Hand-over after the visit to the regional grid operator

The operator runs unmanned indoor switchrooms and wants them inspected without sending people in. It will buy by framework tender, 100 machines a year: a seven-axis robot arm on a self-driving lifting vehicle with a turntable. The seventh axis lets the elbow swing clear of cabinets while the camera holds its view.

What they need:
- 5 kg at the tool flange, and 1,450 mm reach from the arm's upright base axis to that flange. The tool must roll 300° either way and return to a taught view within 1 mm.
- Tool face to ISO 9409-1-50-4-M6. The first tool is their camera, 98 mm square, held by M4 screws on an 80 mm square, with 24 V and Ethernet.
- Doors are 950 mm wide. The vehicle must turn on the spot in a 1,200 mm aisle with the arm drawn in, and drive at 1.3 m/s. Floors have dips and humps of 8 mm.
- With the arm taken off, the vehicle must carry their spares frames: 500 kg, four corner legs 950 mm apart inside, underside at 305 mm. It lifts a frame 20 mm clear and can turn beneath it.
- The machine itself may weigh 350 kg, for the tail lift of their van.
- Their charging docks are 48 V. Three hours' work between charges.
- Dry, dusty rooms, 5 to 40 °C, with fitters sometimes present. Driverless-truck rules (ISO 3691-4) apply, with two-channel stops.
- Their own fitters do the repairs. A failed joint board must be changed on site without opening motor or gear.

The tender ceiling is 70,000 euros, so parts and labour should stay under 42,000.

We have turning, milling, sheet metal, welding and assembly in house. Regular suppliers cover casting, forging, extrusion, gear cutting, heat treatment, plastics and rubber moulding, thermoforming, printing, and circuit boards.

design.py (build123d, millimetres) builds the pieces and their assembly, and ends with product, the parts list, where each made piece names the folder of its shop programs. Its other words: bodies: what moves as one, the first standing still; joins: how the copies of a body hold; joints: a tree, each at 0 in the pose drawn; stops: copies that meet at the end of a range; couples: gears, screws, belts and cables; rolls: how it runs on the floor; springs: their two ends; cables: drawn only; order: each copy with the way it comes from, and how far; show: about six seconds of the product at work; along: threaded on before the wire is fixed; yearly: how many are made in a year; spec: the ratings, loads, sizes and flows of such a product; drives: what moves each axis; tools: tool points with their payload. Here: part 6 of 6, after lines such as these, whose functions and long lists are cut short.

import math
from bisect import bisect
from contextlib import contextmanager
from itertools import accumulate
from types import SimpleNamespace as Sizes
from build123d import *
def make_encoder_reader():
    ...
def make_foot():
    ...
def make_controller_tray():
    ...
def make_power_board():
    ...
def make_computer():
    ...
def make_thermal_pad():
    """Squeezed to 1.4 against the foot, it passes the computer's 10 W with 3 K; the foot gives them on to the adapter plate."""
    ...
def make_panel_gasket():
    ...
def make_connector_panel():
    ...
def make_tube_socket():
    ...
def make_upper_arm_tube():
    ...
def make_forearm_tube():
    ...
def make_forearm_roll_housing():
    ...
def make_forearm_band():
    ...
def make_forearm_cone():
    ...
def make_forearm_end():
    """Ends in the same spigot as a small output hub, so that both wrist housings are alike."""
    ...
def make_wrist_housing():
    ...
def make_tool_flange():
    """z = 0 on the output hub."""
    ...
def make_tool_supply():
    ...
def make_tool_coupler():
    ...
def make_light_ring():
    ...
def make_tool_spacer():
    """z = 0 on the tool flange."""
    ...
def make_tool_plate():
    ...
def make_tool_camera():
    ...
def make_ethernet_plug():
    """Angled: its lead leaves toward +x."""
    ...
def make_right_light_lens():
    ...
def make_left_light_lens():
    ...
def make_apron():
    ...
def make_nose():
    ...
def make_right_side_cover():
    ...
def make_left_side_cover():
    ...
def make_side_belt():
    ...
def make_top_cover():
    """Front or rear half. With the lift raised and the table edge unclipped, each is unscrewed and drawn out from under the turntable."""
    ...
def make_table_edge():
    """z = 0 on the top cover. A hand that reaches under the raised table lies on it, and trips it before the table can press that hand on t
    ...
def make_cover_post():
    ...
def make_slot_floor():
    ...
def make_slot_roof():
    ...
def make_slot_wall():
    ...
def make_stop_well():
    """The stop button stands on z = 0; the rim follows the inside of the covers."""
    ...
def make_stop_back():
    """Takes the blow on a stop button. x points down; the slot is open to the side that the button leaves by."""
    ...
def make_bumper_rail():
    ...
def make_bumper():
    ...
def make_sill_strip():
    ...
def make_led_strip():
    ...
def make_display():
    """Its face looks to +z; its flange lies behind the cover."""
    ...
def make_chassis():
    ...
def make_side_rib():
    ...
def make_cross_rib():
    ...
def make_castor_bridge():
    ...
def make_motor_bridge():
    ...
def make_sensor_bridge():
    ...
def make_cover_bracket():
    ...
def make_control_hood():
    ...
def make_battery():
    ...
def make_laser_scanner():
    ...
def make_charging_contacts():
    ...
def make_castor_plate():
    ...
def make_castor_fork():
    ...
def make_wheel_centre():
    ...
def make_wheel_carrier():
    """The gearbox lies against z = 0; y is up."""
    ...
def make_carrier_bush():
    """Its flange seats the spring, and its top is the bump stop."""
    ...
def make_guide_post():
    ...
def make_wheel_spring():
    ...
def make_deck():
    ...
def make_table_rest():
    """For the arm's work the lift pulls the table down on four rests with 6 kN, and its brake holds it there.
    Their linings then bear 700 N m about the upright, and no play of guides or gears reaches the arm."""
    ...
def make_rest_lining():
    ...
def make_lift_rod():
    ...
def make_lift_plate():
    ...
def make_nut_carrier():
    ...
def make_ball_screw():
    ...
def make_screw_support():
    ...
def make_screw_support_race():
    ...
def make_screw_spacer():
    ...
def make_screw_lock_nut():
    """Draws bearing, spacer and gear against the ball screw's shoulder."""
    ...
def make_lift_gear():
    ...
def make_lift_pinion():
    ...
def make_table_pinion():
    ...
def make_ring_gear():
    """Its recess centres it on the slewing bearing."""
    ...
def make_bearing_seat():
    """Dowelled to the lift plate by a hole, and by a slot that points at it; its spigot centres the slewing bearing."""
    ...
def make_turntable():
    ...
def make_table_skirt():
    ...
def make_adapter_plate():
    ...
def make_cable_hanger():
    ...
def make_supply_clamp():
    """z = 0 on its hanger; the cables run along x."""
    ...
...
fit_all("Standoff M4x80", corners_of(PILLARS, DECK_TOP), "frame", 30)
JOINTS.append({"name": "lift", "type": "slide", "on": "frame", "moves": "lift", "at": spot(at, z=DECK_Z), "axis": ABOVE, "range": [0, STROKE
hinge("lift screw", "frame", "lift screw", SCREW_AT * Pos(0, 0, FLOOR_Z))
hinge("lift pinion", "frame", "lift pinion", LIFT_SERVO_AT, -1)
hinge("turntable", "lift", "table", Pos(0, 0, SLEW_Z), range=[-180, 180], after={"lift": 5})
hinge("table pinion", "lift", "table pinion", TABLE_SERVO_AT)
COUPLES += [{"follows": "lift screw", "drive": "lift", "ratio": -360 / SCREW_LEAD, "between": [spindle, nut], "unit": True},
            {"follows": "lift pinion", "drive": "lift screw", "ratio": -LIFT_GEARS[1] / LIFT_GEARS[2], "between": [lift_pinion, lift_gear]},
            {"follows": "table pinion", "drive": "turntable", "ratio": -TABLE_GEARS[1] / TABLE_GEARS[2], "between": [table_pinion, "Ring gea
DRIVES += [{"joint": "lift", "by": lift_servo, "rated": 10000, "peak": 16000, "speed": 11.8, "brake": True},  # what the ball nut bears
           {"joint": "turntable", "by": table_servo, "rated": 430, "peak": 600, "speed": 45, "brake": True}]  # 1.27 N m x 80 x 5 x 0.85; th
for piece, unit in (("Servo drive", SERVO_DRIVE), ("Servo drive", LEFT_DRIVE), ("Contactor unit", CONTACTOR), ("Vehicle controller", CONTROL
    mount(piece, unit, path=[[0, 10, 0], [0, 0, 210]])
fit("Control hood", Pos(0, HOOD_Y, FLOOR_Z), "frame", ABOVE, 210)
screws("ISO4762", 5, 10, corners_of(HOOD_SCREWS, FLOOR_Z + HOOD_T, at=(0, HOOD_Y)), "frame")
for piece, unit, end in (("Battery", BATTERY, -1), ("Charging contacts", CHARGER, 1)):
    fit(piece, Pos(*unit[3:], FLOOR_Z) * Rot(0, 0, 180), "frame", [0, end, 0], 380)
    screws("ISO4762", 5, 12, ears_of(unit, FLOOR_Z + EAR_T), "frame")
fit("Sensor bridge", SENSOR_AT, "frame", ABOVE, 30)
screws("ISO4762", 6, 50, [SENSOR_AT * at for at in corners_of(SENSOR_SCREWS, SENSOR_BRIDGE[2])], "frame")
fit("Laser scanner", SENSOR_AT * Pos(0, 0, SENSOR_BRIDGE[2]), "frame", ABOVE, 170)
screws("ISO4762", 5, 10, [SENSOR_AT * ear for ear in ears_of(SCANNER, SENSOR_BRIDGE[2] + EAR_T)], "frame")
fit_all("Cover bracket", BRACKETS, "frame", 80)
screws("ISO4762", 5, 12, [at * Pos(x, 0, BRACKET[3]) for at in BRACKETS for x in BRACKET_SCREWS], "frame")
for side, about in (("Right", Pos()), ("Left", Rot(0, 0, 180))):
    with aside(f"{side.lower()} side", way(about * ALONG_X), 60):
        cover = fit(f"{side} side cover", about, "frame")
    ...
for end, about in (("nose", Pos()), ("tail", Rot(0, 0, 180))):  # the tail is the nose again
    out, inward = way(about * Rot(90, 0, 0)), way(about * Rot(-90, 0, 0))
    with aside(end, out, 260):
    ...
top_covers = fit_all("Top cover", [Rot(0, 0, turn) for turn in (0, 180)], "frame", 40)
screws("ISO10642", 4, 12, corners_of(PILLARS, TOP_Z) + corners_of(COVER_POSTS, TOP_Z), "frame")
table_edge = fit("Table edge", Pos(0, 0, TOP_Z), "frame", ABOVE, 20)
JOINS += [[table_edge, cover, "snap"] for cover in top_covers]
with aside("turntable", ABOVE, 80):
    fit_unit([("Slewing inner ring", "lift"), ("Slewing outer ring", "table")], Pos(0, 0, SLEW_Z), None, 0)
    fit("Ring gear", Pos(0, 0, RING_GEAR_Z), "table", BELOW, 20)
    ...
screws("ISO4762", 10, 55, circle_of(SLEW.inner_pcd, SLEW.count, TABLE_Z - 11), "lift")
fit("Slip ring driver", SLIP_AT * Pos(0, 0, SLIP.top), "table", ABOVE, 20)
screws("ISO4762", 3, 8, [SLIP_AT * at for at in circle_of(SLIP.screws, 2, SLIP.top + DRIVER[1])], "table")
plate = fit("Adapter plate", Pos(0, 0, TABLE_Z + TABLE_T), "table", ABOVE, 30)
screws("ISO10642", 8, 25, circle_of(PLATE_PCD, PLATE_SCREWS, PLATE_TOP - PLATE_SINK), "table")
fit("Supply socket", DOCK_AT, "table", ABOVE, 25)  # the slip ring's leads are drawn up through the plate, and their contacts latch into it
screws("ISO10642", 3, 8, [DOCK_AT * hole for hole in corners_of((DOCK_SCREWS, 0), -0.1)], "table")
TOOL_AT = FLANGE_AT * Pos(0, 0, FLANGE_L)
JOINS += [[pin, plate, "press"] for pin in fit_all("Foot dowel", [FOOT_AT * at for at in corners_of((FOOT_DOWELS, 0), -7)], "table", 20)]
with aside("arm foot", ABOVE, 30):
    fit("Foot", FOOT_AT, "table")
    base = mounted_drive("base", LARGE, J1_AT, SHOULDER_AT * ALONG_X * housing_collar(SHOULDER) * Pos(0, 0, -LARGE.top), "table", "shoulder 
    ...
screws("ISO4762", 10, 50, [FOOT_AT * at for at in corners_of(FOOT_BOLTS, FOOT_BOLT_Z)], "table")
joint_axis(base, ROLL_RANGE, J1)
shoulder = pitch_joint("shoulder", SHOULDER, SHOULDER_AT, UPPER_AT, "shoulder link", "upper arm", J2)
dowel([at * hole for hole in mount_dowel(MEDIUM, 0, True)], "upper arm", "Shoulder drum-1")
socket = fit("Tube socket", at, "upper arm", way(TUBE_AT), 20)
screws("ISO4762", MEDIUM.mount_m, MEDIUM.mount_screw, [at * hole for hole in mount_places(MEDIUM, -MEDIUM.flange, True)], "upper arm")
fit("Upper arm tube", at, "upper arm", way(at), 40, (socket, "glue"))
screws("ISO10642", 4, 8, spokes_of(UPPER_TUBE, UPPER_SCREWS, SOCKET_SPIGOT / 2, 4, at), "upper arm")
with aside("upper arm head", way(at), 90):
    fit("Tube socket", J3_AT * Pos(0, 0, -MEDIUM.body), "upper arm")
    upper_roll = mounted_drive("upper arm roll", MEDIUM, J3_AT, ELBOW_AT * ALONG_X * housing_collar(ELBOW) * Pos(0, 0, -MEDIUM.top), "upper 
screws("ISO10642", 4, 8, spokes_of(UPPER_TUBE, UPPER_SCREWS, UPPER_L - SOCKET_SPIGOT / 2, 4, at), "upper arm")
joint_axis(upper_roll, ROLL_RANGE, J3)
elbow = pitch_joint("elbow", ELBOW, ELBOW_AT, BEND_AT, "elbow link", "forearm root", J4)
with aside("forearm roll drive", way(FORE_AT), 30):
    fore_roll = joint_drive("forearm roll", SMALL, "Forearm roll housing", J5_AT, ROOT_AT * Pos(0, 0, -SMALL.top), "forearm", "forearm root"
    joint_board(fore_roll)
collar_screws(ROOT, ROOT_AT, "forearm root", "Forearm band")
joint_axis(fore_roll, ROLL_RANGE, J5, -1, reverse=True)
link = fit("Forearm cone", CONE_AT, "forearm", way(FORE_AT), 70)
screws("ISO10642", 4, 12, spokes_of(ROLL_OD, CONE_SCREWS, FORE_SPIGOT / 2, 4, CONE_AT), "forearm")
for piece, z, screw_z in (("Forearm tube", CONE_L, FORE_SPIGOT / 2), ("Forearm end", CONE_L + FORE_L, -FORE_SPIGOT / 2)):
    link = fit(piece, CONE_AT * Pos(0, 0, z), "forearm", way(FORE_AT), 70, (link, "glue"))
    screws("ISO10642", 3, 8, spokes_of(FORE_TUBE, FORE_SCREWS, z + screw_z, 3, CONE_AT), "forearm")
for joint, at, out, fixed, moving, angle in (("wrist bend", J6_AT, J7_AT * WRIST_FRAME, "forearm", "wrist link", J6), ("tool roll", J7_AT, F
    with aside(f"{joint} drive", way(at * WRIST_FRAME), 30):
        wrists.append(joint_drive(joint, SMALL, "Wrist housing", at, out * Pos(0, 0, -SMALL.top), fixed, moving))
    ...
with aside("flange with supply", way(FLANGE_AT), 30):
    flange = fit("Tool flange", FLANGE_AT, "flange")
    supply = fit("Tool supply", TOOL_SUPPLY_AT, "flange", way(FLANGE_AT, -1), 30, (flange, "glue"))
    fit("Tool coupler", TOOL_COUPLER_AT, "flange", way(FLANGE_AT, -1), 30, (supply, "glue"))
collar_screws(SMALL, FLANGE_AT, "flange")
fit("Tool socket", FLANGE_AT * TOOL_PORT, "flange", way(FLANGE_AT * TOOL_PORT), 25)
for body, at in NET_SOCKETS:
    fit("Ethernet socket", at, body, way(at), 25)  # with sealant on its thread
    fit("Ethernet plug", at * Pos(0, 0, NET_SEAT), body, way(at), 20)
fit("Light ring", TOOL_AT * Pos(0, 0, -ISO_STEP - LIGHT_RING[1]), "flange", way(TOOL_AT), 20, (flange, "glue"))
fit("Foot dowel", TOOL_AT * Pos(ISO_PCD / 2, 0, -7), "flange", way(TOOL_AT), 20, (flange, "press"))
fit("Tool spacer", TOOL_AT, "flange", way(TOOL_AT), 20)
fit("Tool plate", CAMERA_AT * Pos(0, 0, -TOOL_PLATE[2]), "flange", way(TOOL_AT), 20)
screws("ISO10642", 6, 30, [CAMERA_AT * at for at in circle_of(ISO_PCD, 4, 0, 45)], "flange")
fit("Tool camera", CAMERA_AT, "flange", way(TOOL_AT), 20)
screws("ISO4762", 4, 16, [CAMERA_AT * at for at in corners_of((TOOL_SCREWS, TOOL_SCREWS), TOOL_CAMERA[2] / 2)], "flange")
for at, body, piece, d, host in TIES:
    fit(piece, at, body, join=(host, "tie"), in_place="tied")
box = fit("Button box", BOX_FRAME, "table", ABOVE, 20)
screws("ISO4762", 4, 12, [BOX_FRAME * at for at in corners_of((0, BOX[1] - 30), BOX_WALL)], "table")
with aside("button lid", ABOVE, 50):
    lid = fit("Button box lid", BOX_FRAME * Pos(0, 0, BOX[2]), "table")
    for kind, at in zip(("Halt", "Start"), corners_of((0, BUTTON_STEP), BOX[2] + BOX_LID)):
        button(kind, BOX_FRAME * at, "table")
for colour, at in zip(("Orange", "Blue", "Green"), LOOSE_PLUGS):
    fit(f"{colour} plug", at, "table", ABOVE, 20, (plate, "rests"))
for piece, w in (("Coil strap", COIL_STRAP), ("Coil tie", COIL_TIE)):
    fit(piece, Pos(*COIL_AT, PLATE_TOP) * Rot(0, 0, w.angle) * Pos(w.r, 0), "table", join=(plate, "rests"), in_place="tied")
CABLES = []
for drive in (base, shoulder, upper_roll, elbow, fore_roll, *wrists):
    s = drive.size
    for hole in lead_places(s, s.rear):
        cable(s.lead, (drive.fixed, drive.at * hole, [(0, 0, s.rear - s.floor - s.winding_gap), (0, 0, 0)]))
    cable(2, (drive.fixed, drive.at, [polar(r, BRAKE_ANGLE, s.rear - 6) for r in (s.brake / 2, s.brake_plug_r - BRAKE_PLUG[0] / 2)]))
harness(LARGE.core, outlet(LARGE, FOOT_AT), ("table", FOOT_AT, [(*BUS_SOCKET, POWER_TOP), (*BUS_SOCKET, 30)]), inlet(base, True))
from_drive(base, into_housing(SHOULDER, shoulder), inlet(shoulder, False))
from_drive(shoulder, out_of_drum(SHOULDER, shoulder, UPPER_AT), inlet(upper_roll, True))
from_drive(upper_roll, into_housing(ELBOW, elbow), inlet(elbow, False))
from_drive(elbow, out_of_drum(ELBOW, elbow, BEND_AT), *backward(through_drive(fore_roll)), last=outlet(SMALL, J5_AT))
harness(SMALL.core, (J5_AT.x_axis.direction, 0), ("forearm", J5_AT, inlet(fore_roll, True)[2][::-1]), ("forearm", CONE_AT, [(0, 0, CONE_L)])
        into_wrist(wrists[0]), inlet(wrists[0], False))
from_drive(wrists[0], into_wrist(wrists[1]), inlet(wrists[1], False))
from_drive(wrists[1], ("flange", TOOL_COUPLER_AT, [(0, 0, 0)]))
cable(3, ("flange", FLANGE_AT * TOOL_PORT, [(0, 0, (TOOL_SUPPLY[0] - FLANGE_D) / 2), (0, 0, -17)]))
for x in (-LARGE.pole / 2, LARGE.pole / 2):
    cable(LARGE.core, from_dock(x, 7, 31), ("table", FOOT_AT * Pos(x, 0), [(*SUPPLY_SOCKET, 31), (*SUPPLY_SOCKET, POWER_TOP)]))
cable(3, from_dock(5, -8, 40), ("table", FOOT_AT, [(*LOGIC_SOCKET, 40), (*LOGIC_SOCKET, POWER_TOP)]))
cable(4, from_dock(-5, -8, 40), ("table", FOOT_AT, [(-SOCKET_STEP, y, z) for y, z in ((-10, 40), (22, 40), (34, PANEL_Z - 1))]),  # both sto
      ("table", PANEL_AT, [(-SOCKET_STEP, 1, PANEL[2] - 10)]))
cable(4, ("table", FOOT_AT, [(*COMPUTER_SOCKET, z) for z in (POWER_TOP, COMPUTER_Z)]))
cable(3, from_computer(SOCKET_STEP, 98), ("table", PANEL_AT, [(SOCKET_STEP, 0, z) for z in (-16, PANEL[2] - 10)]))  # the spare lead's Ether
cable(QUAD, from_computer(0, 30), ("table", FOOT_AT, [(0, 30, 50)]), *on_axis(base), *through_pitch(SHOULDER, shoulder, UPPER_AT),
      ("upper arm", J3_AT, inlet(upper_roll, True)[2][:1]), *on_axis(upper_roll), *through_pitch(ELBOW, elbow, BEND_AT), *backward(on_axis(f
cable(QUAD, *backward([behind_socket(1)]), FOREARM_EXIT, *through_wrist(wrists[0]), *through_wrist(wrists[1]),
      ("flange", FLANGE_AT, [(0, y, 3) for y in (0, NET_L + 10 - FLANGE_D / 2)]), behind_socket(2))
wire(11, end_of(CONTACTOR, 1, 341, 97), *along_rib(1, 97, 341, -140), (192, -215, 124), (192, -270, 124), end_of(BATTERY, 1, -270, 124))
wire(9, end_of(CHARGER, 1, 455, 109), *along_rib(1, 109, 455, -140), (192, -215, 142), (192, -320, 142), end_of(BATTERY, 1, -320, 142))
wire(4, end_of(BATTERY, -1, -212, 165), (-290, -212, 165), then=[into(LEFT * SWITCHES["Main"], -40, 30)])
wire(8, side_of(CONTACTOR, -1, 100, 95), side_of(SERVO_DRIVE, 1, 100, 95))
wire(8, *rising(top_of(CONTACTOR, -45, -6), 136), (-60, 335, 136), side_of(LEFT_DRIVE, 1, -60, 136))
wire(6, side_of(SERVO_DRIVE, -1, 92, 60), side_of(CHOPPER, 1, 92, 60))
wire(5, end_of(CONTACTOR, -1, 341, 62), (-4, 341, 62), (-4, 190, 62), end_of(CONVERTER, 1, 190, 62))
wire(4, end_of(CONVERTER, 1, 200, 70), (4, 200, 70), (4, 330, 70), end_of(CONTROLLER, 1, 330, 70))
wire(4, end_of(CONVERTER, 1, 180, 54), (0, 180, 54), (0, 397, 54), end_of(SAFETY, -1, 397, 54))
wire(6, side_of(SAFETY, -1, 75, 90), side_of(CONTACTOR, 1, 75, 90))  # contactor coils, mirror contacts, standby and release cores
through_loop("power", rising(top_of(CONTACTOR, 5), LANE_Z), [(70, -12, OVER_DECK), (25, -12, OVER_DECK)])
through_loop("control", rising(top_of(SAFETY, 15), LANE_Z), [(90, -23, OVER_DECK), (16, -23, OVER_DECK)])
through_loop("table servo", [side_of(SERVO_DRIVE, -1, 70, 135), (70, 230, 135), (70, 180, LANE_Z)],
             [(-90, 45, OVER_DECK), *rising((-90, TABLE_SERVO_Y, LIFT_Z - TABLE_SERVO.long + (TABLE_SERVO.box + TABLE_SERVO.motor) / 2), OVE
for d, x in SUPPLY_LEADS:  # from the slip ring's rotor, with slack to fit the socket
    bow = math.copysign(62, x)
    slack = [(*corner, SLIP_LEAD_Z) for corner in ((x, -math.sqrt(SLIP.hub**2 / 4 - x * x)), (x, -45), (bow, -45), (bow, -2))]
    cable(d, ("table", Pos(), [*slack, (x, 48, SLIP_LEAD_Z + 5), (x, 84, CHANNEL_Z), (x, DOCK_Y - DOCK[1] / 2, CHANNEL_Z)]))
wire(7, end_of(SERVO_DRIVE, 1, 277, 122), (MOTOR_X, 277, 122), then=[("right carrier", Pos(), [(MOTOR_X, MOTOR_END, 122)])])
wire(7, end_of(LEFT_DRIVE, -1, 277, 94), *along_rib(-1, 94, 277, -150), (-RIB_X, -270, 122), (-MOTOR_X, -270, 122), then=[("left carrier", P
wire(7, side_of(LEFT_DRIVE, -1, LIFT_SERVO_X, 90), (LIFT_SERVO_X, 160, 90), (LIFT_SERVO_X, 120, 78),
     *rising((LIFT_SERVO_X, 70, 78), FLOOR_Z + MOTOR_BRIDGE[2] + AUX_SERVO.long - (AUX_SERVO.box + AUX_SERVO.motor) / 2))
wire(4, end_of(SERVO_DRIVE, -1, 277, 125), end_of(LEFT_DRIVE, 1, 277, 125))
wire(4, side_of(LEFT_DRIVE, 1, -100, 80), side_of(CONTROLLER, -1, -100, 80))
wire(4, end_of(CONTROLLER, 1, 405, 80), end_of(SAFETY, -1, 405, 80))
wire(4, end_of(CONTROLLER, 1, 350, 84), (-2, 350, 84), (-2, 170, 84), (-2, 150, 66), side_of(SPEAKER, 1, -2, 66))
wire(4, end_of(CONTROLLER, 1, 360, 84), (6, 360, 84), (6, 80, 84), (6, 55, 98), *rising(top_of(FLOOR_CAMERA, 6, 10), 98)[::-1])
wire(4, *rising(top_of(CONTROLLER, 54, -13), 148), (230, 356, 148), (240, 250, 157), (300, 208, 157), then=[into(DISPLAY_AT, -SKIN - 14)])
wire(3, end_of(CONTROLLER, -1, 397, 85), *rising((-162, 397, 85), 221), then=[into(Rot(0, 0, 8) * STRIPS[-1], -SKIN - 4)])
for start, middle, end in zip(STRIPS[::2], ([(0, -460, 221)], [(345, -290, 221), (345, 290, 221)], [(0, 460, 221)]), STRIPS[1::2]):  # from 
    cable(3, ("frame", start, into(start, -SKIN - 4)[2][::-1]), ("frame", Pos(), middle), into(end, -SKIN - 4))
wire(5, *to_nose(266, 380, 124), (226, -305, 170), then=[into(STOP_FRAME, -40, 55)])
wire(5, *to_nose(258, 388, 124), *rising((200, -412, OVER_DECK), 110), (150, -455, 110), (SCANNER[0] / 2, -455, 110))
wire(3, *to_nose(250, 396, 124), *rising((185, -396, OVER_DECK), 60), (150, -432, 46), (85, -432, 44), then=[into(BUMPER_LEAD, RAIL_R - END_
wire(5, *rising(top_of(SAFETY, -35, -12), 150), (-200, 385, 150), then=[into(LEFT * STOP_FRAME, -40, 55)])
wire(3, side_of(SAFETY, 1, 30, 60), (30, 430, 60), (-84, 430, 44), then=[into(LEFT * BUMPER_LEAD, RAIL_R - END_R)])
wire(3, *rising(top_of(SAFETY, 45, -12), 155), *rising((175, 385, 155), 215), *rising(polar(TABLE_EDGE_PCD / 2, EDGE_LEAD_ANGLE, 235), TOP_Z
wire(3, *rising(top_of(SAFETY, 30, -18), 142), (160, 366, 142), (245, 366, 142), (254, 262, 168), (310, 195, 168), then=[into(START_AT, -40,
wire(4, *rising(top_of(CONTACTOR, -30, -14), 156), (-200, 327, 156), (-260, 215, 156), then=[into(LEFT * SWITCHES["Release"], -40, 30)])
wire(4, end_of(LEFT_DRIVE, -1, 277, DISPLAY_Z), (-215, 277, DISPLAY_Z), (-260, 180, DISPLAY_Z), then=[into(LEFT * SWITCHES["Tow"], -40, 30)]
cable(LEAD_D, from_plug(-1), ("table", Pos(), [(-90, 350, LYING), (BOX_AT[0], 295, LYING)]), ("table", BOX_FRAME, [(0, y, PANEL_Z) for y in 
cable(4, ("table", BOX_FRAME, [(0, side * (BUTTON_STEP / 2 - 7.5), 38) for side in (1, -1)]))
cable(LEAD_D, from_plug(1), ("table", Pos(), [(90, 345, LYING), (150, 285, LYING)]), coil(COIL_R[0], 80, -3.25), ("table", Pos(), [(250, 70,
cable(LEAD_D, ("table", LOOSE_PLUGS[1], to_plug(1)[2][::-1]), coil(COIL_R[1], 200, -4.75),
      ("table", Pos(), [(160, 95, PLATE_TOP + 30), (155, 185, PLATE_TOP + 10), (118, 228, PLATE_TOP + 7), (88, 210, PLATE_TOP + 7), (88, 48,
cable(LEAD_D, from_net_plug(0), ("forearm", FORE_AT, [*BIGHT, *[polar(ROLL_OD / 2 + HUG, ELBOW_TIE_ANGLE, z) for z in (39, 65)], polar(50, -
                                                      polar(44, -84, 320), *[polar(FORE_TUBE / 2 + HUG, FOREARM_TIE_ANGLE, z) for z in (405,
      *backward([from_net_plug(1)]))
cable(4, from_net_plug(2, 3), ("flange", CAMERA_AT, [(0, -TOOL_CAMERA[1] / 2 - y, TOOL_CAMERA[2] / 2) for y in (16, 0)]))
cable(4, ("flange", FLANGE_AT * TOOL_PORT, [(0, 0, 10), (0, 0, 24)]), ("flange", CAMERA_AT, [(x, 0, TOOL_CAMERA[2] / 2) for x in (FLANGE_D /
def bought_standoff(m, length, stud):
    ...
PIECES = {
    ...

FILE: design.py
    "Cap screw M8x20": {"bought": "ISO4762 M8x20", "finish": "blackened steel"},
    "Cap screw M8x30": {"bought": "ISO4762 M8x30", "finish": "blackened steel"},
    "Cap screw M10x25": {"bought": "ISO4762 M10x25", "finish": "blackened steel"},
    "Cap screw M10x50": {"bought": "ISO4762 M10x50", "finish": "stainless steel"},
    "Cap screw M10x55": {"bought": "ISO4762 M10x55", "finish": "blackened steel"},
    "Standoff M2.5x12": bought_standoff(2.5, 12, 6),
    "Standoff M2.5x18": bought_standoff(2.5, 18, 6),
    "Standoff M3x6": bought_standoff(3, 6, 3),
    "Standoff M3x10": bought_standoff(3, 10, 6),
    "Standoff M3x12": bought_standoff(3, 12, 6),
    "Standoff M3x15": bought_standoff(3, 15, 6),
    "Standoff M3x22": bought_standoff(3, 22, 6),
    "Standoff M3x25": bought_standoff(3, 25, 6),
    "Standoff M4x80": bought_standoff(4, 80, 8),
    "Sunk screw M3x8": {"bought": "ISO10642 M3x8", "finish": "blackened steel"},
    "Sunk screw M3x10": {"bought": "ISO10642 M3x10", "finish": "stainless steel"},
    "Sunk screw M3x12": {"bought": "ISO10642 M3x12", "finish": "blackened steel"},
    "Sunk screw M3x30": {"bought": "ISO10642 M3x30", "finish": "blackened steel"},
    "Sunk screw M3x40": {"bought": "ISO10642 M3x40", "finish": "blackened steel"},
    "Sunk screw M4x8": {"bought": "ISO10642 M4x8", "finish": "blackened steel"},
    "Sunk screw M4x12": {"bought": "ISO10642 M4x12", "finish": "blackened steel"},
    "Sunk screw M4x16": {"bought": "ISO10642 M4x16", "finish": "blackened steel"},
    "Sunk screw M5x20": {"bought": "ISO10642 M5x20", "finish": "blackened steel"},
    "Sunk screw M6x25": {"bought": "ISO10642 M6x25", "finish": "blackened steel"},
    "Sunk screw M6x30": {"bought": "ISO10642 M6x30", "finish": "blackened steel"},
    "Sunk screw M8x25": {"bought": "ISO10642 M8x25", "finish": "stainless steel"},
    "Sunk screw M10x30": {"bought": "ISO10642 M10x30", "finish": "blackened steel"},
    "Sunk screw M10x55": {"bought": "ISO10642 M10x55", "finish": "blackened steel"},
}


def copies(piece, shape):
    return [at * shape for at in PLACES[piece]]


if __name__ == "__main__":
    assembly = Compound(children=[
        *copies("Large drive housing", make_large_drive_housing()),  # Large drive housing
        *copies("Large bearing retainer", make_large_bearing_retainer()),  # Large bearing retainer
        *copies("Large output hub", make_large_output_hub()),  # Large output hub
        *copies("Large clamp disc", make_large_clamp_disc()),  # Large clamp disc
        *copies("Large cup clamp", make_large_cup_clamp()),  # Large cup clamp
        *copies("Large wire tube", make_large_wire_tube()),  # Large wire tube
        *copies("Large motor shield", make_large_motor_shield()),  # Large motor shield
        *copies("Large rotor shaft", make_large_rotor_shaft()),  # Large rotor shaft
        *copies("Large servo board", make_large_servo_board()),  # Large servo board
        *copies("Large cable guard", make_large_cable_guard()),  # Large cable guard
        *copies("Large gap band", make_large_gap_band()),  # Large gap band
        *copies("Large output bearing outer", make_large_output_bearing_outer()),  # Large output bearing outer
        *copies("Large ball bearing outer", make_large_ball_bearing_outer()),  # Large ball bearing outer
        *copies("Large output bearing inner", make_large_output_bearing_inner()),  # Large output bearing inner
        *copies("Large ball bearing inner", make_large_ball_bearing_inner()),  # Large ball bearing inner
        *copies("Large circular spline", make_large_circular_spline()),  # Large circular spline
        *copies("Large flexspline", make_large_flexspline()),  # Large flexspline
        *copies("Large wave generator", make_large_wave_generator()),  # Large wave generator
        *copies("Large stator stack", make_large_stator_stack()),  # Large stator stack
        *copies("Large stator windings", make_large_stator_windings()),  # Large stator windings
        *copies("Large rotor", make_large_rotor()),  # Large rotor
        *copies("Large brake", make_large_brake()),  # Large brake
        *copies("Large brake disc", make_large_brake_disc()),  # Large brake disc
        *copies("Large preload spring", make_large_preload_spring()),  # Large preload spring
        *copies("Large harness sleeve", make_large_harness_sleeve()),  # Large harness sleeve
        *copies("Large lip seal", make_large_lip_seal()),  # Large lip seal
        *copies("Large inner seal", make_large_inner_seal()),  # Large inner seal
        *copies("Large motor encoder ring", make_large_motor_encoder_ring()),  # Large motor encoder ring
        *copies("Large absolute encoder ring", make_large_absolute_encoder_ring()),  # Large absolute encoder ring
        *copies("Large tail bearing outer", make_large_tail_bearing_outer()),  # Large tail bearing outer
        *copies("Large tail bearing inner", make_large_tail_bearing_inner()),  # Large tail bearing inner
        *copies("Large motor plug", make_large_motor_plug()),  # Large motor plug
        *copies("Large brake plug", make_large_brake_plug()),  # Large brake plug
        *copies("Medium drive housing", make_medium_drive_housing()),  # Medium drive housing
        *copies("Medium bearing retainer", make_medium_bearing_retainer()),  # Medium bearing retainer
        *copies("Medium output hub", make_medium_output_hub()),  # Medium output hub
        *copies("Medium clamp disc", make_medium_clamp_disc()),  # Medium clamp disc
        *copies("Medium cup clamp", make_medium_cup_clamp()),  # Medium cup clamp
        *copies("Medium wire tube", make_medium_wire_tube()),  # Medium wire tube

        *copies("Medium motor shield", make_medium_motor_shield()),  # Medium motor shield
        *copies("Medium rotor shaft", make_medium_rotor_shaft()),  # Medium rotor shaft
        *copies("Medium servo board", make_medium_servo_board()),  # Medium servo board
        *copies("Medium cable guard", make_medium_cable_guard()),  # Medium cable guard
        *copies("Medium gap band", make_medium_gap_band()),  # Medium gap band
        *copies("Medium output bearing outer", make_medium_output_bearing_outer()),  # Medium output bearing outer
        *copies("Medium ball bearing outer", make_medium_ball_bearing_outer()),  # Medium ball bearing outer
        *copies("Medium output bearing inner", make_medium_output_bearing_inner()),  # Medium output bearing inner
        *copies("Medium ball bearing inner", make_medium_ball_bearing_inner()),  # Medium ball bearing inner
        *copies("Medium circular spline", make_medium_circular_spline()),  # Medium circular spline
        *copies("Medium flexspline", make_medium_flexspline()),  # Medium flexspline
        *copies("Medium wave generator", make_medium_wave_generator()),  # Medium wave generator
        *copies("Medium stator stack", make_medium_stator_stack()),  # Medium stator stack
        *copies("Medium stator windings", make_medium_stator_windings()),  # Medium stator windings
        *copies("Medium rotor", make_medium_rotor()),  # Medium rotor
        *copies("Medium brake", make_medium_brake()),  # Medium brake
        *copies("Medium brake disc", make_medium_brake_disc()),  # Medium brake disc
        *copies("Medium preload spring", make_medium_preload_spring()),  # Medium preload spring
        *copies("Medium harness sleeve", make_medium_harness_sleeve()),  # Medium harness sleeve
        *copies("Medium lip seal", make_medium_lip_seal()),  # Medium lip seal
        *copies("Medium inner seal", make_medium_inner_seal()),  # Medium inner seal
        *copies("Medium motor encoder ring", make_medium_motor_encoder_ring()),  # Medium motor encoder ring
        *copies("Medium absolute encoder ring", make_medium_absolute_encoder_ring()),  # Medium absolute encoder ring
        *copies("Medium tail bearing outer", make_medium_tail_bearing_outer()),  # Medium tail bearing outer
        *copies("Medium tail bearing inner", make_medium_tail_bearing_inner()),  # Medium tail bearing inner
        *copies("Medium motor plug", make_medium_motor_plug()),  # Medium motor plug
        *copies("Medium brake plug", make_medium_brake_plug()),  # Medium brake plug
        *copies("Small bearing retainer", make_small_bearing_retainer()),  # Small bearing retainer
        *copies("Small output hub", make_small_output_hub()),  # Small output hub
        *copies("Forearm output hub", make_forearm_output_hub()),  # Forearm output hub
        *copies("Small clamp disc", make_small_clamp_disc()),  # Small clamp disc
        *copies("Small cup clamp", make_small_cup_clamp()),  # Small cup clamp
        *copies("Small wire tube", make_small_wire_tube()),  # Small wire tube
        *copies("Small motor shield", make_small_motor_shield()),  # Small motor shield
        *copies("Small rotor shaft", make_small_rotor_shaft()),  # Small rotor shaft
        *copies("Small servo board", make_small_servo_board()),  # Small servo board
        *copies("Small cable guard", make_small_cable_guard()),  # Small cable guard
        *copies("Small gap band", make_small_gap_band()),  # Small gap band
        *copies("Small output bearing outer", make_small_output_bearing_outer()),  # Small output bearing outer
        *copies("Small ball bearing outer", make_small_ball_bearing_outer()),  # Small ball bearing outer
        *copies("Small output bearing inner", make_small_output_bearing_inner()),  # Small output bearing inner
        *copies("Small ball bearing inner", make_small_ball_bearing_inner()),  # Small ball bearing inner
        *copies("Small circular spline", make_small_circular_spline()),  # Small circular spline
        *copies("Small flexspline", make_small_flexspline()),  # Small flexspline
        *copies("Small wave generator", make_small_wave_generator()),  # Small wave generator
        *copies("Small stator stack", make_small_stator_stack()),  # Small stator stack
        *copies("Small stator windings", make_small_stator_windings()),  # Small stator windings
        *copies("Small rotor", make_small_rotor()),  # Small rotor
        *copies("Small brake", make_small_brake()),  # Small brake
        *copies("Small brake disc", make_small_brake_disc()),  # Small brake disc
        *copies("Small preload spring", make_small_preload_spring()),  # Small preload spring
        *copies("Small harness sleeve", make_small_harness_sleeve()),  # Small harness sleeve
        *copies("Small lip seal", make_small_lip_seal()),  # Small lip seal
        *copies("Small inner seal", make_small_inner_seal()),  # Small inner seal
        *copies("Small motor encoder ring", make_small_motor_encoder_ring()),  # Small motor encoder ring
        *copies("Small absolute encoder ring", make_small_absolute_encoder_ring()),  # Small absolute encoder ring
        *copies("Small tail bearing outer", make_small_tail_bearing_outer()),  # Small tail bearing outer
        *copies("Small tail bearing inner", make_small_tail_bearing_inner()),  # Small tail bearing inner
        *copies("Small motor plug", make_small_motor_plug()),  # Small motor plug
        *copies("Small brake plug", make_small_brake_plug()),  # Small brake plug
        *copies("Encoder reader", make_encoder_reader()),  # Encoder reader
        *copies("Foot", make_foot()),  # Foot
        *copies("Controller tray", make_controller_tray()),  # Controller tray
        *copies("Power board", make_power_board()),  # Power board
        *copies("Panel gasket", make_panel_gasket()),  # Panel gasket
        *copies("Connector panel", make_connector_panel()),  # Connector panel
        *copies("Computer", make_computer()),  # Computer
        *copies("Thermal pad", make_thermal_pad()),  # Thermal pad
        *copies("Panel socket", make_panel_socket()),  # Panel socket
        *copies("Panel plug", make_panel_plug()),  # Panel plug
        *copies("Orange plug", make_orange_plug()),  # Orange plug
        *copies("Blue plug", make_blue_plug()),  # Blue plug
        *copies("Green plug", make_green_plug()),  # Green plug
        *copies("Tool socket", make_tool_socket()),  # Tool socket
        *copies("Ethernet socket", make_ethernet_socket()),  # Ethernet socket
        *copies("Ethernet plug", make_ethernet_plug()),  # Ethernet plug
        *copies("Shoulder housing", make_shoulder_housing()),  # Shoulder housing
        *copies("Shoulder cap", make_shoulder_cap()),  # Shoulder cap
        *copies("Shoulder cap seal", make_shoulder_cap_seal()),  # Shoulder cap seal
        *copies("Shoulder drum", make_shoulder_drum()),  # Shoulder drum
        *copies("Shoulder drum cap", make_shoulder_drum_cap()),  # Shoulder drum cap
        *copies("Shoulder band", make_shoulder_band()),  # Shoulder band
        *copies("Elbow housing", make_elbow_housing()),  # Elbow housing
        *copies("Elbow cap", make_elbow_cap()),  # Elbow cap
        *copies("Elbow cap seal", make_elbow_cap_seal()),  # Elbow cap seal
        *copies("Elbow drum", make_elbow_drum()),  # Elbow drum
        *copies("Elbow drum cap", make_elbow_drum_cap()),  # Elbow drum cap
        *copies("Elbow band", make_elbow_band()),  # Elbow band
        *copies("Wrist housing", make_wrist_housing()),  # Wrist housing
        *copies("Wrist cap", make_wrist_cap()),  # Wrist cap
        *copies("Wrist cap seal", make_wrist_cap_seal()),  # Wrist cap seal
        *copies("Centre plug", make_centre_plug()),  # Centre plug
        *copies("Tube socket", make_tube_socket()),  # Tube socket
        *copies("Upper arm tube", make_upper_arm_tube()),  # Upper arm tube
        *copies("Forearm roll housing", make_forearm_roll_housing()),  # Forearm roll housing
        *copies("Forearm cone", make_forearm_cone()),  # Forearm cone
        *copies("Forearm tube", make_forearm_tube()),  # Forearm tube
        *copies("Forearm end", make_forearm_end()),  # Forearm end
        *copies("Tool flange", make_tool_flange()),  # Tool flange
        *copies("Tool spacer", make_tool_spacer()),  # Tool spacer
        *copies("Tool plate", make_tool_plate()),  # Tool plate
        *copies("Forearm band", make_forearm_band()),  # Forearm band
        *copies("Light ring", make_light_ring()),  # Light ring
        *copies("Tool camera", make_tool_camera()),  # Tool camera
        *copies("Upper arm tie", make_upper_arm_tie()),  # Upper arm tie
        *copies("Elbow tie", make_elbow_tie()),  # Elbow tie
        *copies("Forearm tie", make_forearm_tie()),  # Forearm tie
        *copies("Wrist tie", make_wrist_tie()),  # Wrist tie
        *copies("Coil strap", make_coil_strap()),  # Coil strap
        *copies("Coil tie", make_coil_tie()),  # Coil tie
        *copies("Nose", make_nose()),  # Nose
        *copies("Apron", make_apron()),  # Apron
        *copies("Right side cover", make_right_side_cover()),  # Right side cover
        *copies("Left side cover", make_left_side_cover()),  # Left side cover
        *copies("Side belt", make_side_belt()),  # Side belt
        *copies("Top cover", make_top_cover()),  # Top cover
        *copies("Slot floor", make_slot_floor()),  # Slot floor
        *copies("Slot roof", make_slot_roof()),  # Slot roof
        *copies("Slot wall", make_slot_wall()),  # Slot wall
        *copies("Right light lens", make_right_light_lens()),  # Right light lens
        *copies("Left light lens", make_left_light_lens()),  # Left light lens
        *copies("Stop well", make_stop_well()),  # Stop well
        *copies("Bumper", make_bumper()),  # Bumper
        *copies("Bumper rail", make_bumper_rail()),  # Bumper rail
        *copies("Table edge", make_table_edge()),  # Table edge
        *copies("Sill strip", make_sill_strip()),  # Sill strip
        *copies("Supply clamp", make_supply_clamp()),  # Supply clamp
        *copies("Cable hanger", make_cable_hanger()),  # Cable hanger
        *copies("Slip ring", make_slip_ring()),  # Slip ring
        *copies("Slip ring rotor", make_slip_ring_rotor()),  # Slip ring rotor
        *copies("Slip ring driver", make_slip_ring_driver()),  # Slip ring driver
        *copies("LED strip", make_led_strip()),  # LED strip
        *copies("Display", make_display()),  # Display
        *copies("Chassis", make_chassis()),  # Chassis
        *copies("Cover post", make_cover_post()),  # Cover post
        *copies("Castor bridge", make_castor_bridge()),  # Castor bridge
        *copies("Motor bridge", make_motor_bridge()),  # Motor bridge
        *copies("Sensor bridge", make_sensor_bridge()),  # Sensor bridge
        *copies("Cover bracket", make_cover_bracket()),  # Cover bracket
        *copies("Deck", make_deck()),  # Deck
        *copies("Lift plate", make_lift_plate()),  # Lift plate
        *copies("Turntable", make_turntable()),  # Turntable
        *copies("Control hood", make_control_hood()),  # Control hood
        *copies("Bearing seat", make_bearing_seat()),  # Bearing seat
        *copies("Wheel carrier", make_wheel_carrier()),  # Wheel carrier
        *copies("Carrier bush", make_carrier_bush()),  # Carrier bush
        *copies("Wheel spring", make_wheel_spring()),  # Wheel spring
        *copies("Adapter plate", make_adapter_plate()),  # Adapter plate
        *copies("Guide post", make_guide_post()),  # Guide post
        *copies("Lift rod", make_lift_rod()),  # Lift rod
        *copies("Nut carrier", make_nut_carrier()),  # Nut carrier
        *copies("Lift gear", make_lift_gear()),  # Lift gear
        *copies("Lift pinion", make_lift_pinion()),  # Lift pinion
        *copies("Table pinion", make_table_pinion()),  # Table pinion
        *copies("Ring gear", make_ring_gear()),  # Ring gear
        *copies("Battery", make_battery()),  # Battery
        *copies("Vehicle controller", make_vehicle_controller()),  # Vehicle controller
        *copies("Safety controller", make_safety_controller()),  # Safety controller
        *copies("Contactor unit", make_contactor_unit()),  # Contactor unit
        *copies("Converter", make_converter()),  # Converter
        *copies("Servo drive", make_servo_drive()),  # Servo drive
        *copies("Floor camera", make_floor_camera()),  # Floor camera
        *copies("Speaker", make_speaker()),  # Speaker
        *copies("Laser scanner", make_laser_scanner()),  # Laser scanner
        *copies("Charging contacts", make_charging_contacts()),  # Charging contacts
        *copies("Castor plate", make_castor_plate()),  # Castor plate
        *copies("Castor fork", make_castor_fork()),  # Castor fork
        *copies("Castor wheel", make_castor_wheel()),  # Castor wheel
        *copies("Wheel servo", make_wheel_servo()),  # Wheel servo
        *copies("Wheel servo shaft", make_wheel_servo_shaft()),  # Wheel servo shaft
        *copies("Lift servo", make_lift_servo()),  # Lift servo
        *copies("Lift servo shaft", make_lift_servo_shaft()),  # Lift servo shaft
        *copies("Table servo", make_table_servo()),  # Table servo
        *copies("Table servo shaft", make_table_servo_shaft()),  # Table servo shaft
        *copies("Wheel centre", make_wheel_centre()),  # Wheel centre
        *copies("Wheel tyre", make_wheel_tyre()),  # Wheel tyre
        *copies("Ball screw", make_ball_screw()),  # Ball screw
        *copies("Ball nut", make_ball_nut()),  # Ball nut
        *copies("Screw support", make_screw_support()),  # Screw support
        *copies("Screw support race", make_screw_support_race()),  # Screw support race
        *copies("Screw spacer", make_screw_spacer()),  # Screw spacer
        *copies("Screw lock nut", make_screw_lock_nut()),  # Screw lock nut
        *copies("Guide bush", make_guide_bush()),  # Guide bush
        *copies("Side rib", make_side_rib()),  # Side rib
        *copies("Cross rib", make_cross_rib()),  # Cross rib
        *copies("Stop back", make_stop_back()),  # Stop back
        *copies("Table skirt", make_table_skirt()),  # Table skirt
        *copies("Table rest", make_table_rest()),  # Table rest
        *copies("Rest lining", make_rest_lining()),  # Rest lining
        *copies("Brake chopper", make_brake_chopper()),  # Brake chopper
        *copies("Supply socket", make_supply_socket()),  # Supply socket
        *copies("Supply plug", make_supply_plug()),  # Supply plug
        *copies("Tool supply", make_tool_supply()),  # Tool supply
        *copies("Tool coupler", make_tool_coupler()),  # Tool coupler
        *copies("Main button body", make_main_button_body()),  # Main button body
        *copies("Main button head", make_main_button_head()),  # Main button head
        *copies("Release button body", make_release_button_body()),  # Release button body
        *copies("Release button head", make_release_button_head()),  # Release button head
        *copies("Tow button body", make_tow_button_body()),  # Tow button body
        *copies("Tow button head", make_tow_button_head()),  # Tow button head
        *copies("Slewing inner ring", make_slewing_inner_ring()),  # Slewing inner ring
        *copies("Slewing outer ring", make_slewing_outer_ring()),  # Slewing outer ring
        *copies("Button box", make_button_box()),  # Button box
        *copies("Button box lid", make_button_box_lid()),  # Button box lid
        *copies("Stop button body", make_stop_button_body()),  # Stop button body
        *copies("Stop button head", make_stop_button_head()),  # Stop button head
        *copies("Halt button body", make_halt_button_body()),  # Halt button body
        *copies("Halt button head", make_halt_button_head()),  # Halt button head
        *copies("Start button body", make_start_button_body()),  # Start button body
        *copies("Start button head", make_start_button_head()),  # Start button head
        *copies("Button nut", make_button_nut()),  # Button nut
        *copies("End washer M8", make_end_washer_m8()),  # End washer M8
        *copies("End washer M6", make_end_washer_m6()),  # End washer M6
        *copies("Dowel pin", make_dowel_pin()),  # Dowel pin
        *copies("Foot dowel", make_foot_dowel()),  # Foot dowel
        *copies("Button screw M5x10", make_button_screw_m5x10()),  # Button screw M5x10
        *copies("Button screw M5x12", make_button_screw_m5x12()),  # Button screw M5x12
        *copies("Button screw M6x35", make_button_screw_m6x35()),  # Button screw M6x35
        *copies("Button screw M8x12", make_button_screw_m8x12()),  # Button screw M8x12
        *copies("Cap screw M2.5x10", make_cap_screw_m2_5x10()),  # Cap screw M2.5x10
        *copies("Cap screw M2.5x6", make_cap_screw_m2_5x6()),  # Cap screw M2.5x6
        *copies("Cap screw M2.5x16", make_cap_screw_m2_5x16()),  # Cap screw M2.5x16
        *copies("Cap screw M3x6", make_cap_screw_m3x6()),  # Cap screw M3x6
        *copies("Cap screw M3x8", make_cap_screw_m3x8()),  # Cap screw M3x8
        *copies("Cap screw M4x12", make_cap_screw_m4x12()),  # Cap screw M4x12
        *copies("Cap screw M4x16", make_cap_screw_m4x16()),  # Cap screw M4x16
        *copies("Cap screw M4x25", make_cap_screw_m4x25()),  # Cap screw M4x25
        *copies("Cap screw M5x10", make_cap_screw_m5x10()),  # Cap screw M5x10
        *copies("Cap screw M5x12", make_cap_screw_m5x12()),  # Cap screw M5x12
        *copies("Cap screw M5x16", make_cap_screw_m5x16()),  # Cap screw M5x16
        *copies("Cap screw M5x30", make_cap_screw_m5x30()),  # Cap screw M5x30
        *copies("Cap screw M6x16", make_cap_screw_m6x16()),  # Cap screw M6x16
        *copies("Cap screw M6x20", make_cap_screw_m6x20()),  # Cap screw M6x20
        *copies("Cap screw M6x25", make_cap_screw_m6x25()),  # Cap screw M6x25
        *copies("Cap screw M6x50", make_cap_screw_m6x50()),  # Cap screw M6x50
        *copies("Cap screw M8x20", make_cap_screw_m8x20()),  # Cap screw M8x20
        *copies("Cap screw M8x30", make_cap_screw_m8x30()),  # Cap screw M8x30
        *copies("Cap screw M10x25", make_cap_screw_m10x25()),  # Cap screw M10x25
        *copies("Cap screw M10x50", make_cap_screw_m10x50()),  # Cap screw M10x50
        *copies("Cap screw M10x55", make_cap_screw_m10x55()),  # Cap screw M10x55
        *copies("Standoff M2.5x12", make_standoff_m2_5x12()),  # Standoff M2.5x12
        *copies("Standoff M2.5x18", make_standoff_m2_5x18()),  # Standoff M2.5x18
        *copies("Standoff M3x6", make_standoff_m3x6()),  # Standoff M3x6
        *copies("Standoff M3x10", make_standoff_m3x10()),  # Standoff M3x10
        *copies("Standoff M3x12", make_standoff_m3x12()),  # Standoff M3x12
        *copies("Standoff M3x15", make_standoff_m3x15()),  # Standoff M3x15
        *copies("Standoff M3x22", make_standoff_m3x22()),  # Standoff M3x22
        *copies("Standoff M3x25", make_standoff_m3x25()),  # Standoff M3x25
        *copies("Standoff M4x80", make_standoff_m4x80()),  # Standoff M4x80
        *copies("Sunk screw M3x8", make_sunk_screw_m3x8()),  # Sunk screw M3x8
        *copies("Sunk screw M3x10", make_sunk_screw_m3x10()),  # Sunk screw M3x10
        *copies("Sunk screw M3x12", make_sunk_screw_m3x12()),  # Sunk screw M3x12
        *copies("Sunk screw M3x30", make_sunk_screw_m3x30()),  # Sunk screw M3x30
        *copies("Sunk screw M3x40", make_sunk_screw_m3x40()),  # Sunk screw M3x40
        *copies("Sunk screw M4x8", make_sunk_screw_m4x8()),  # Sunk screw M4x8
        *copies("Sunk screw M4x12", make_sunk_screw_m4x12()),  # Sunk screw M4x12
        *copies("Sunk screw M4x16", make_sunk_screw_m4x16()),  # Sunk screw M4x16
        *copies("Sunk screw M5x20", make_sunk_screw_m5x20()),  # Sunk screw M5x20
        *copies("Sunk screw M6x25", make_sunk_screw_m6x25()),  # Sunk screw M6x25
        *copies("Sunk screw M6x30", make_sunk_screw_m6x30()),  # Sunk screw M6x30
        *copies("Sunk screw M8x25", make_sunk_screw_m8x25()),  # Sunk screw M8x25
        *copies("Sunk screw M10x30", make_sunk_screw_m10x30()),  # Sunk screw M10x30
        *copies("Sunk screw M10x55", make_sunk_screw_m10x55()),  # Sunk screw M10x55
    ])

product = {
    "name": "Mobile manipulator: seven-axis arm on a lifting vehicle",
    "yearly": 100,
    "pieces": PIECES,

    "bodies": BODIES,
    "joins": JOINS,
    "joints": JOINTS,
    "stops": STOPS,
    "couples": COUPLES,
    "drives": DRIVES,
    "springs": SPRINGS,
    "rolls": {"along": [0, -1, 0], "wheels": WHEELS},
    "tools": [{"on": "Tool flange-1", "at": spot(TOOL_AT), "payload_kg": 5}],
    # Rails; the main button works the battery's relay, which isolates them all. The minus is common and is never switched.
    #   48 V, 60 A: battery > contactor unit (fuses, precharge, two contactors in series) > both servo drives; charging contacts > battery.
    #   48 V, 29 A: the same contactors > 40 A fuse > loop > slip ring (40 A) > supply socket and plug (50 A) > power board > harness > the seven bridges.
    #     Up to the upper arm roll the harness has 4 mm2 and 40 A contacts; behind that board's 20 A fuse, 1.5 mm2 and 20 A contacts. The computer holds the arm to 1200 W.
    #   48 V standby, 1.3 A, ahead of the contactors: 2 A fuse > control cable > slip ring > power board > 5 V for the computer, and by the harness's second pair
    #     to logic and encoders of each servo board and to the tool supply > 24 V, 1.2 A at the tool socket > camera or gripper. All these stay on through every stop.
    #   48 V release, 1 A, ahead of the contactors: 2 A fuse > release button > control cable > slip ring > the other core of that pair > the arm's brake coils.
    #   24 V, 10 A, ahead of the contactors: converter > vehicle and safety controllers > drives' logic, key switch, scanner, floor camera, lights, display, speaker.
    #   Braking energy goes to the battery; with the contactors open or the battery full, the brake chopper on their load side holds both drive rails at 60 V.
    # Loads
    #   Arm motors and brakes: bridge and brake switch of their own servo board, by the motor plug and the brake plug. Both encoders are read on that board.
    #     Each board stores its joint's count of whole turns; the braked joint can't make half a turn unseen, so the absolute ring finds its place again.
    #   Wheel, lift and table servos, with their brakes and encoders: the two servo drives, by one hybrid cable each.
    #   With the arm on, base joint and turntable are held to 200 N m.
    # Buses: three separate CAN lines, each with 120 ohm at both ends and no stub over 0.1 m
    #   Arm, 1 Mbit/s, 3 m, 46% loaded at 250 Hz: computer's first port > power board > seven servo boards > tool coupler. It never leaves the arm.
    #   Vehicle, 1 Mbit/s: right drive > left drive > vehicle controller > safety controller > control cable > slip ring > power board > computer's second port.
    #     On it the safety controller also sends the drives their speed caps, by a safety protocol.
    #   Tool: tool coupler > tool socket, isolated.
    # Ethernet, 100 Mbit/s: computer's first port > quad through five joints > lead along the forearm > quad through the wrist > flange's socket > camera; second port > spare lead.
    # Stops
    #   Button box: both NC contacts of the red button, and the green one, on six cores of their own > panel socket > supply plug > slip ring > safety controller.
    #     The right cover's green button is wired beside that one. With the arm off, a plug on the safety controller replaces the control cable, and the 40 A fuse is drawn.
    #   The box's red button, the corner stops, bumpers and scanner each have two pulse-tested inputs on the safety controller. On any of them all drives ramp down and their brakes close;
    #     1 s later the safety controller opens both contactors, whatever the computers do, and so cuts motors and brake coils of arm, turntable, lift and wheels.
    #   It reads the contactors' mirror contacts, and after a button or bumper closes them again only on a green button, through the precharge.
    #   The table edge has two such inputs too, by a lead of its own. If it is pressed while the table sinks, the lift stops and rises again;
    #     unless it is free 0.2 s later, the contactors open and the lift's brake closes. The table doesn't start to sink or turn while it is pressed.
    #   The lift's drive only lets the table's weight down, and may pull for the last 2 mm alone.
    # Moving without drive power; the NC contacts of both switches lie in the contactors' coil circuit and keep them open meanwhile
    #   While the yellow button is held, a servo board lifts its brake when its joint is pushed by hand (the wind-up between its two encoders shows this).
    #     It shorts the windings to damp the joint, and drops the brake above 10 degrees a second.
    #   The key switch feeds the drives' release inputs: one way the wheels, for towing; the other way, against its spring, lift and table.
    #   With a dead battery each wheel brake has a hand lever behind its side cover.
    "cables": CABLES,
    "order": STEPS[0],
    "show": [
        {"move": {"roll": 500, "lift": 60, "shoulder": 24, "elbow": 30, "upper arm roll": -92}, "seconds": 2},
        {"move": {"turntable": 45, "base": 100}, "seconds": 1.5},
        {"move": {"lift": 0, "shoulder": 60, "elbow": -35, "forearm roll": 79, "wrist bend": -31, "tool roll": 90}, "seconds": 1.5},
        {"move": {"lift": 5, "base": 20, "shoulder": 40, "upper arm roll": -50, "elbow": -10, "tool roll": -90}, "seconds": 1.5},
        {"move": {name: 0 for name in ("roll", "turntable", "base", "shoulder", "upper arm roll", "elbow", "forearm roll", "wrist bend", "tool roll")}, "seconds": 2},
        {"move": {"lift": 0}, "seconds": 0.4},
    ],
    "spec": {"size": [None, 1090, None], "grams": 306000, "volts": 48, "mates": [["Tool flange-1", "PCD 50"]]},  # arm 38 kg; estimated: vehicle 241 kg, plate and fittings 27 kg
}
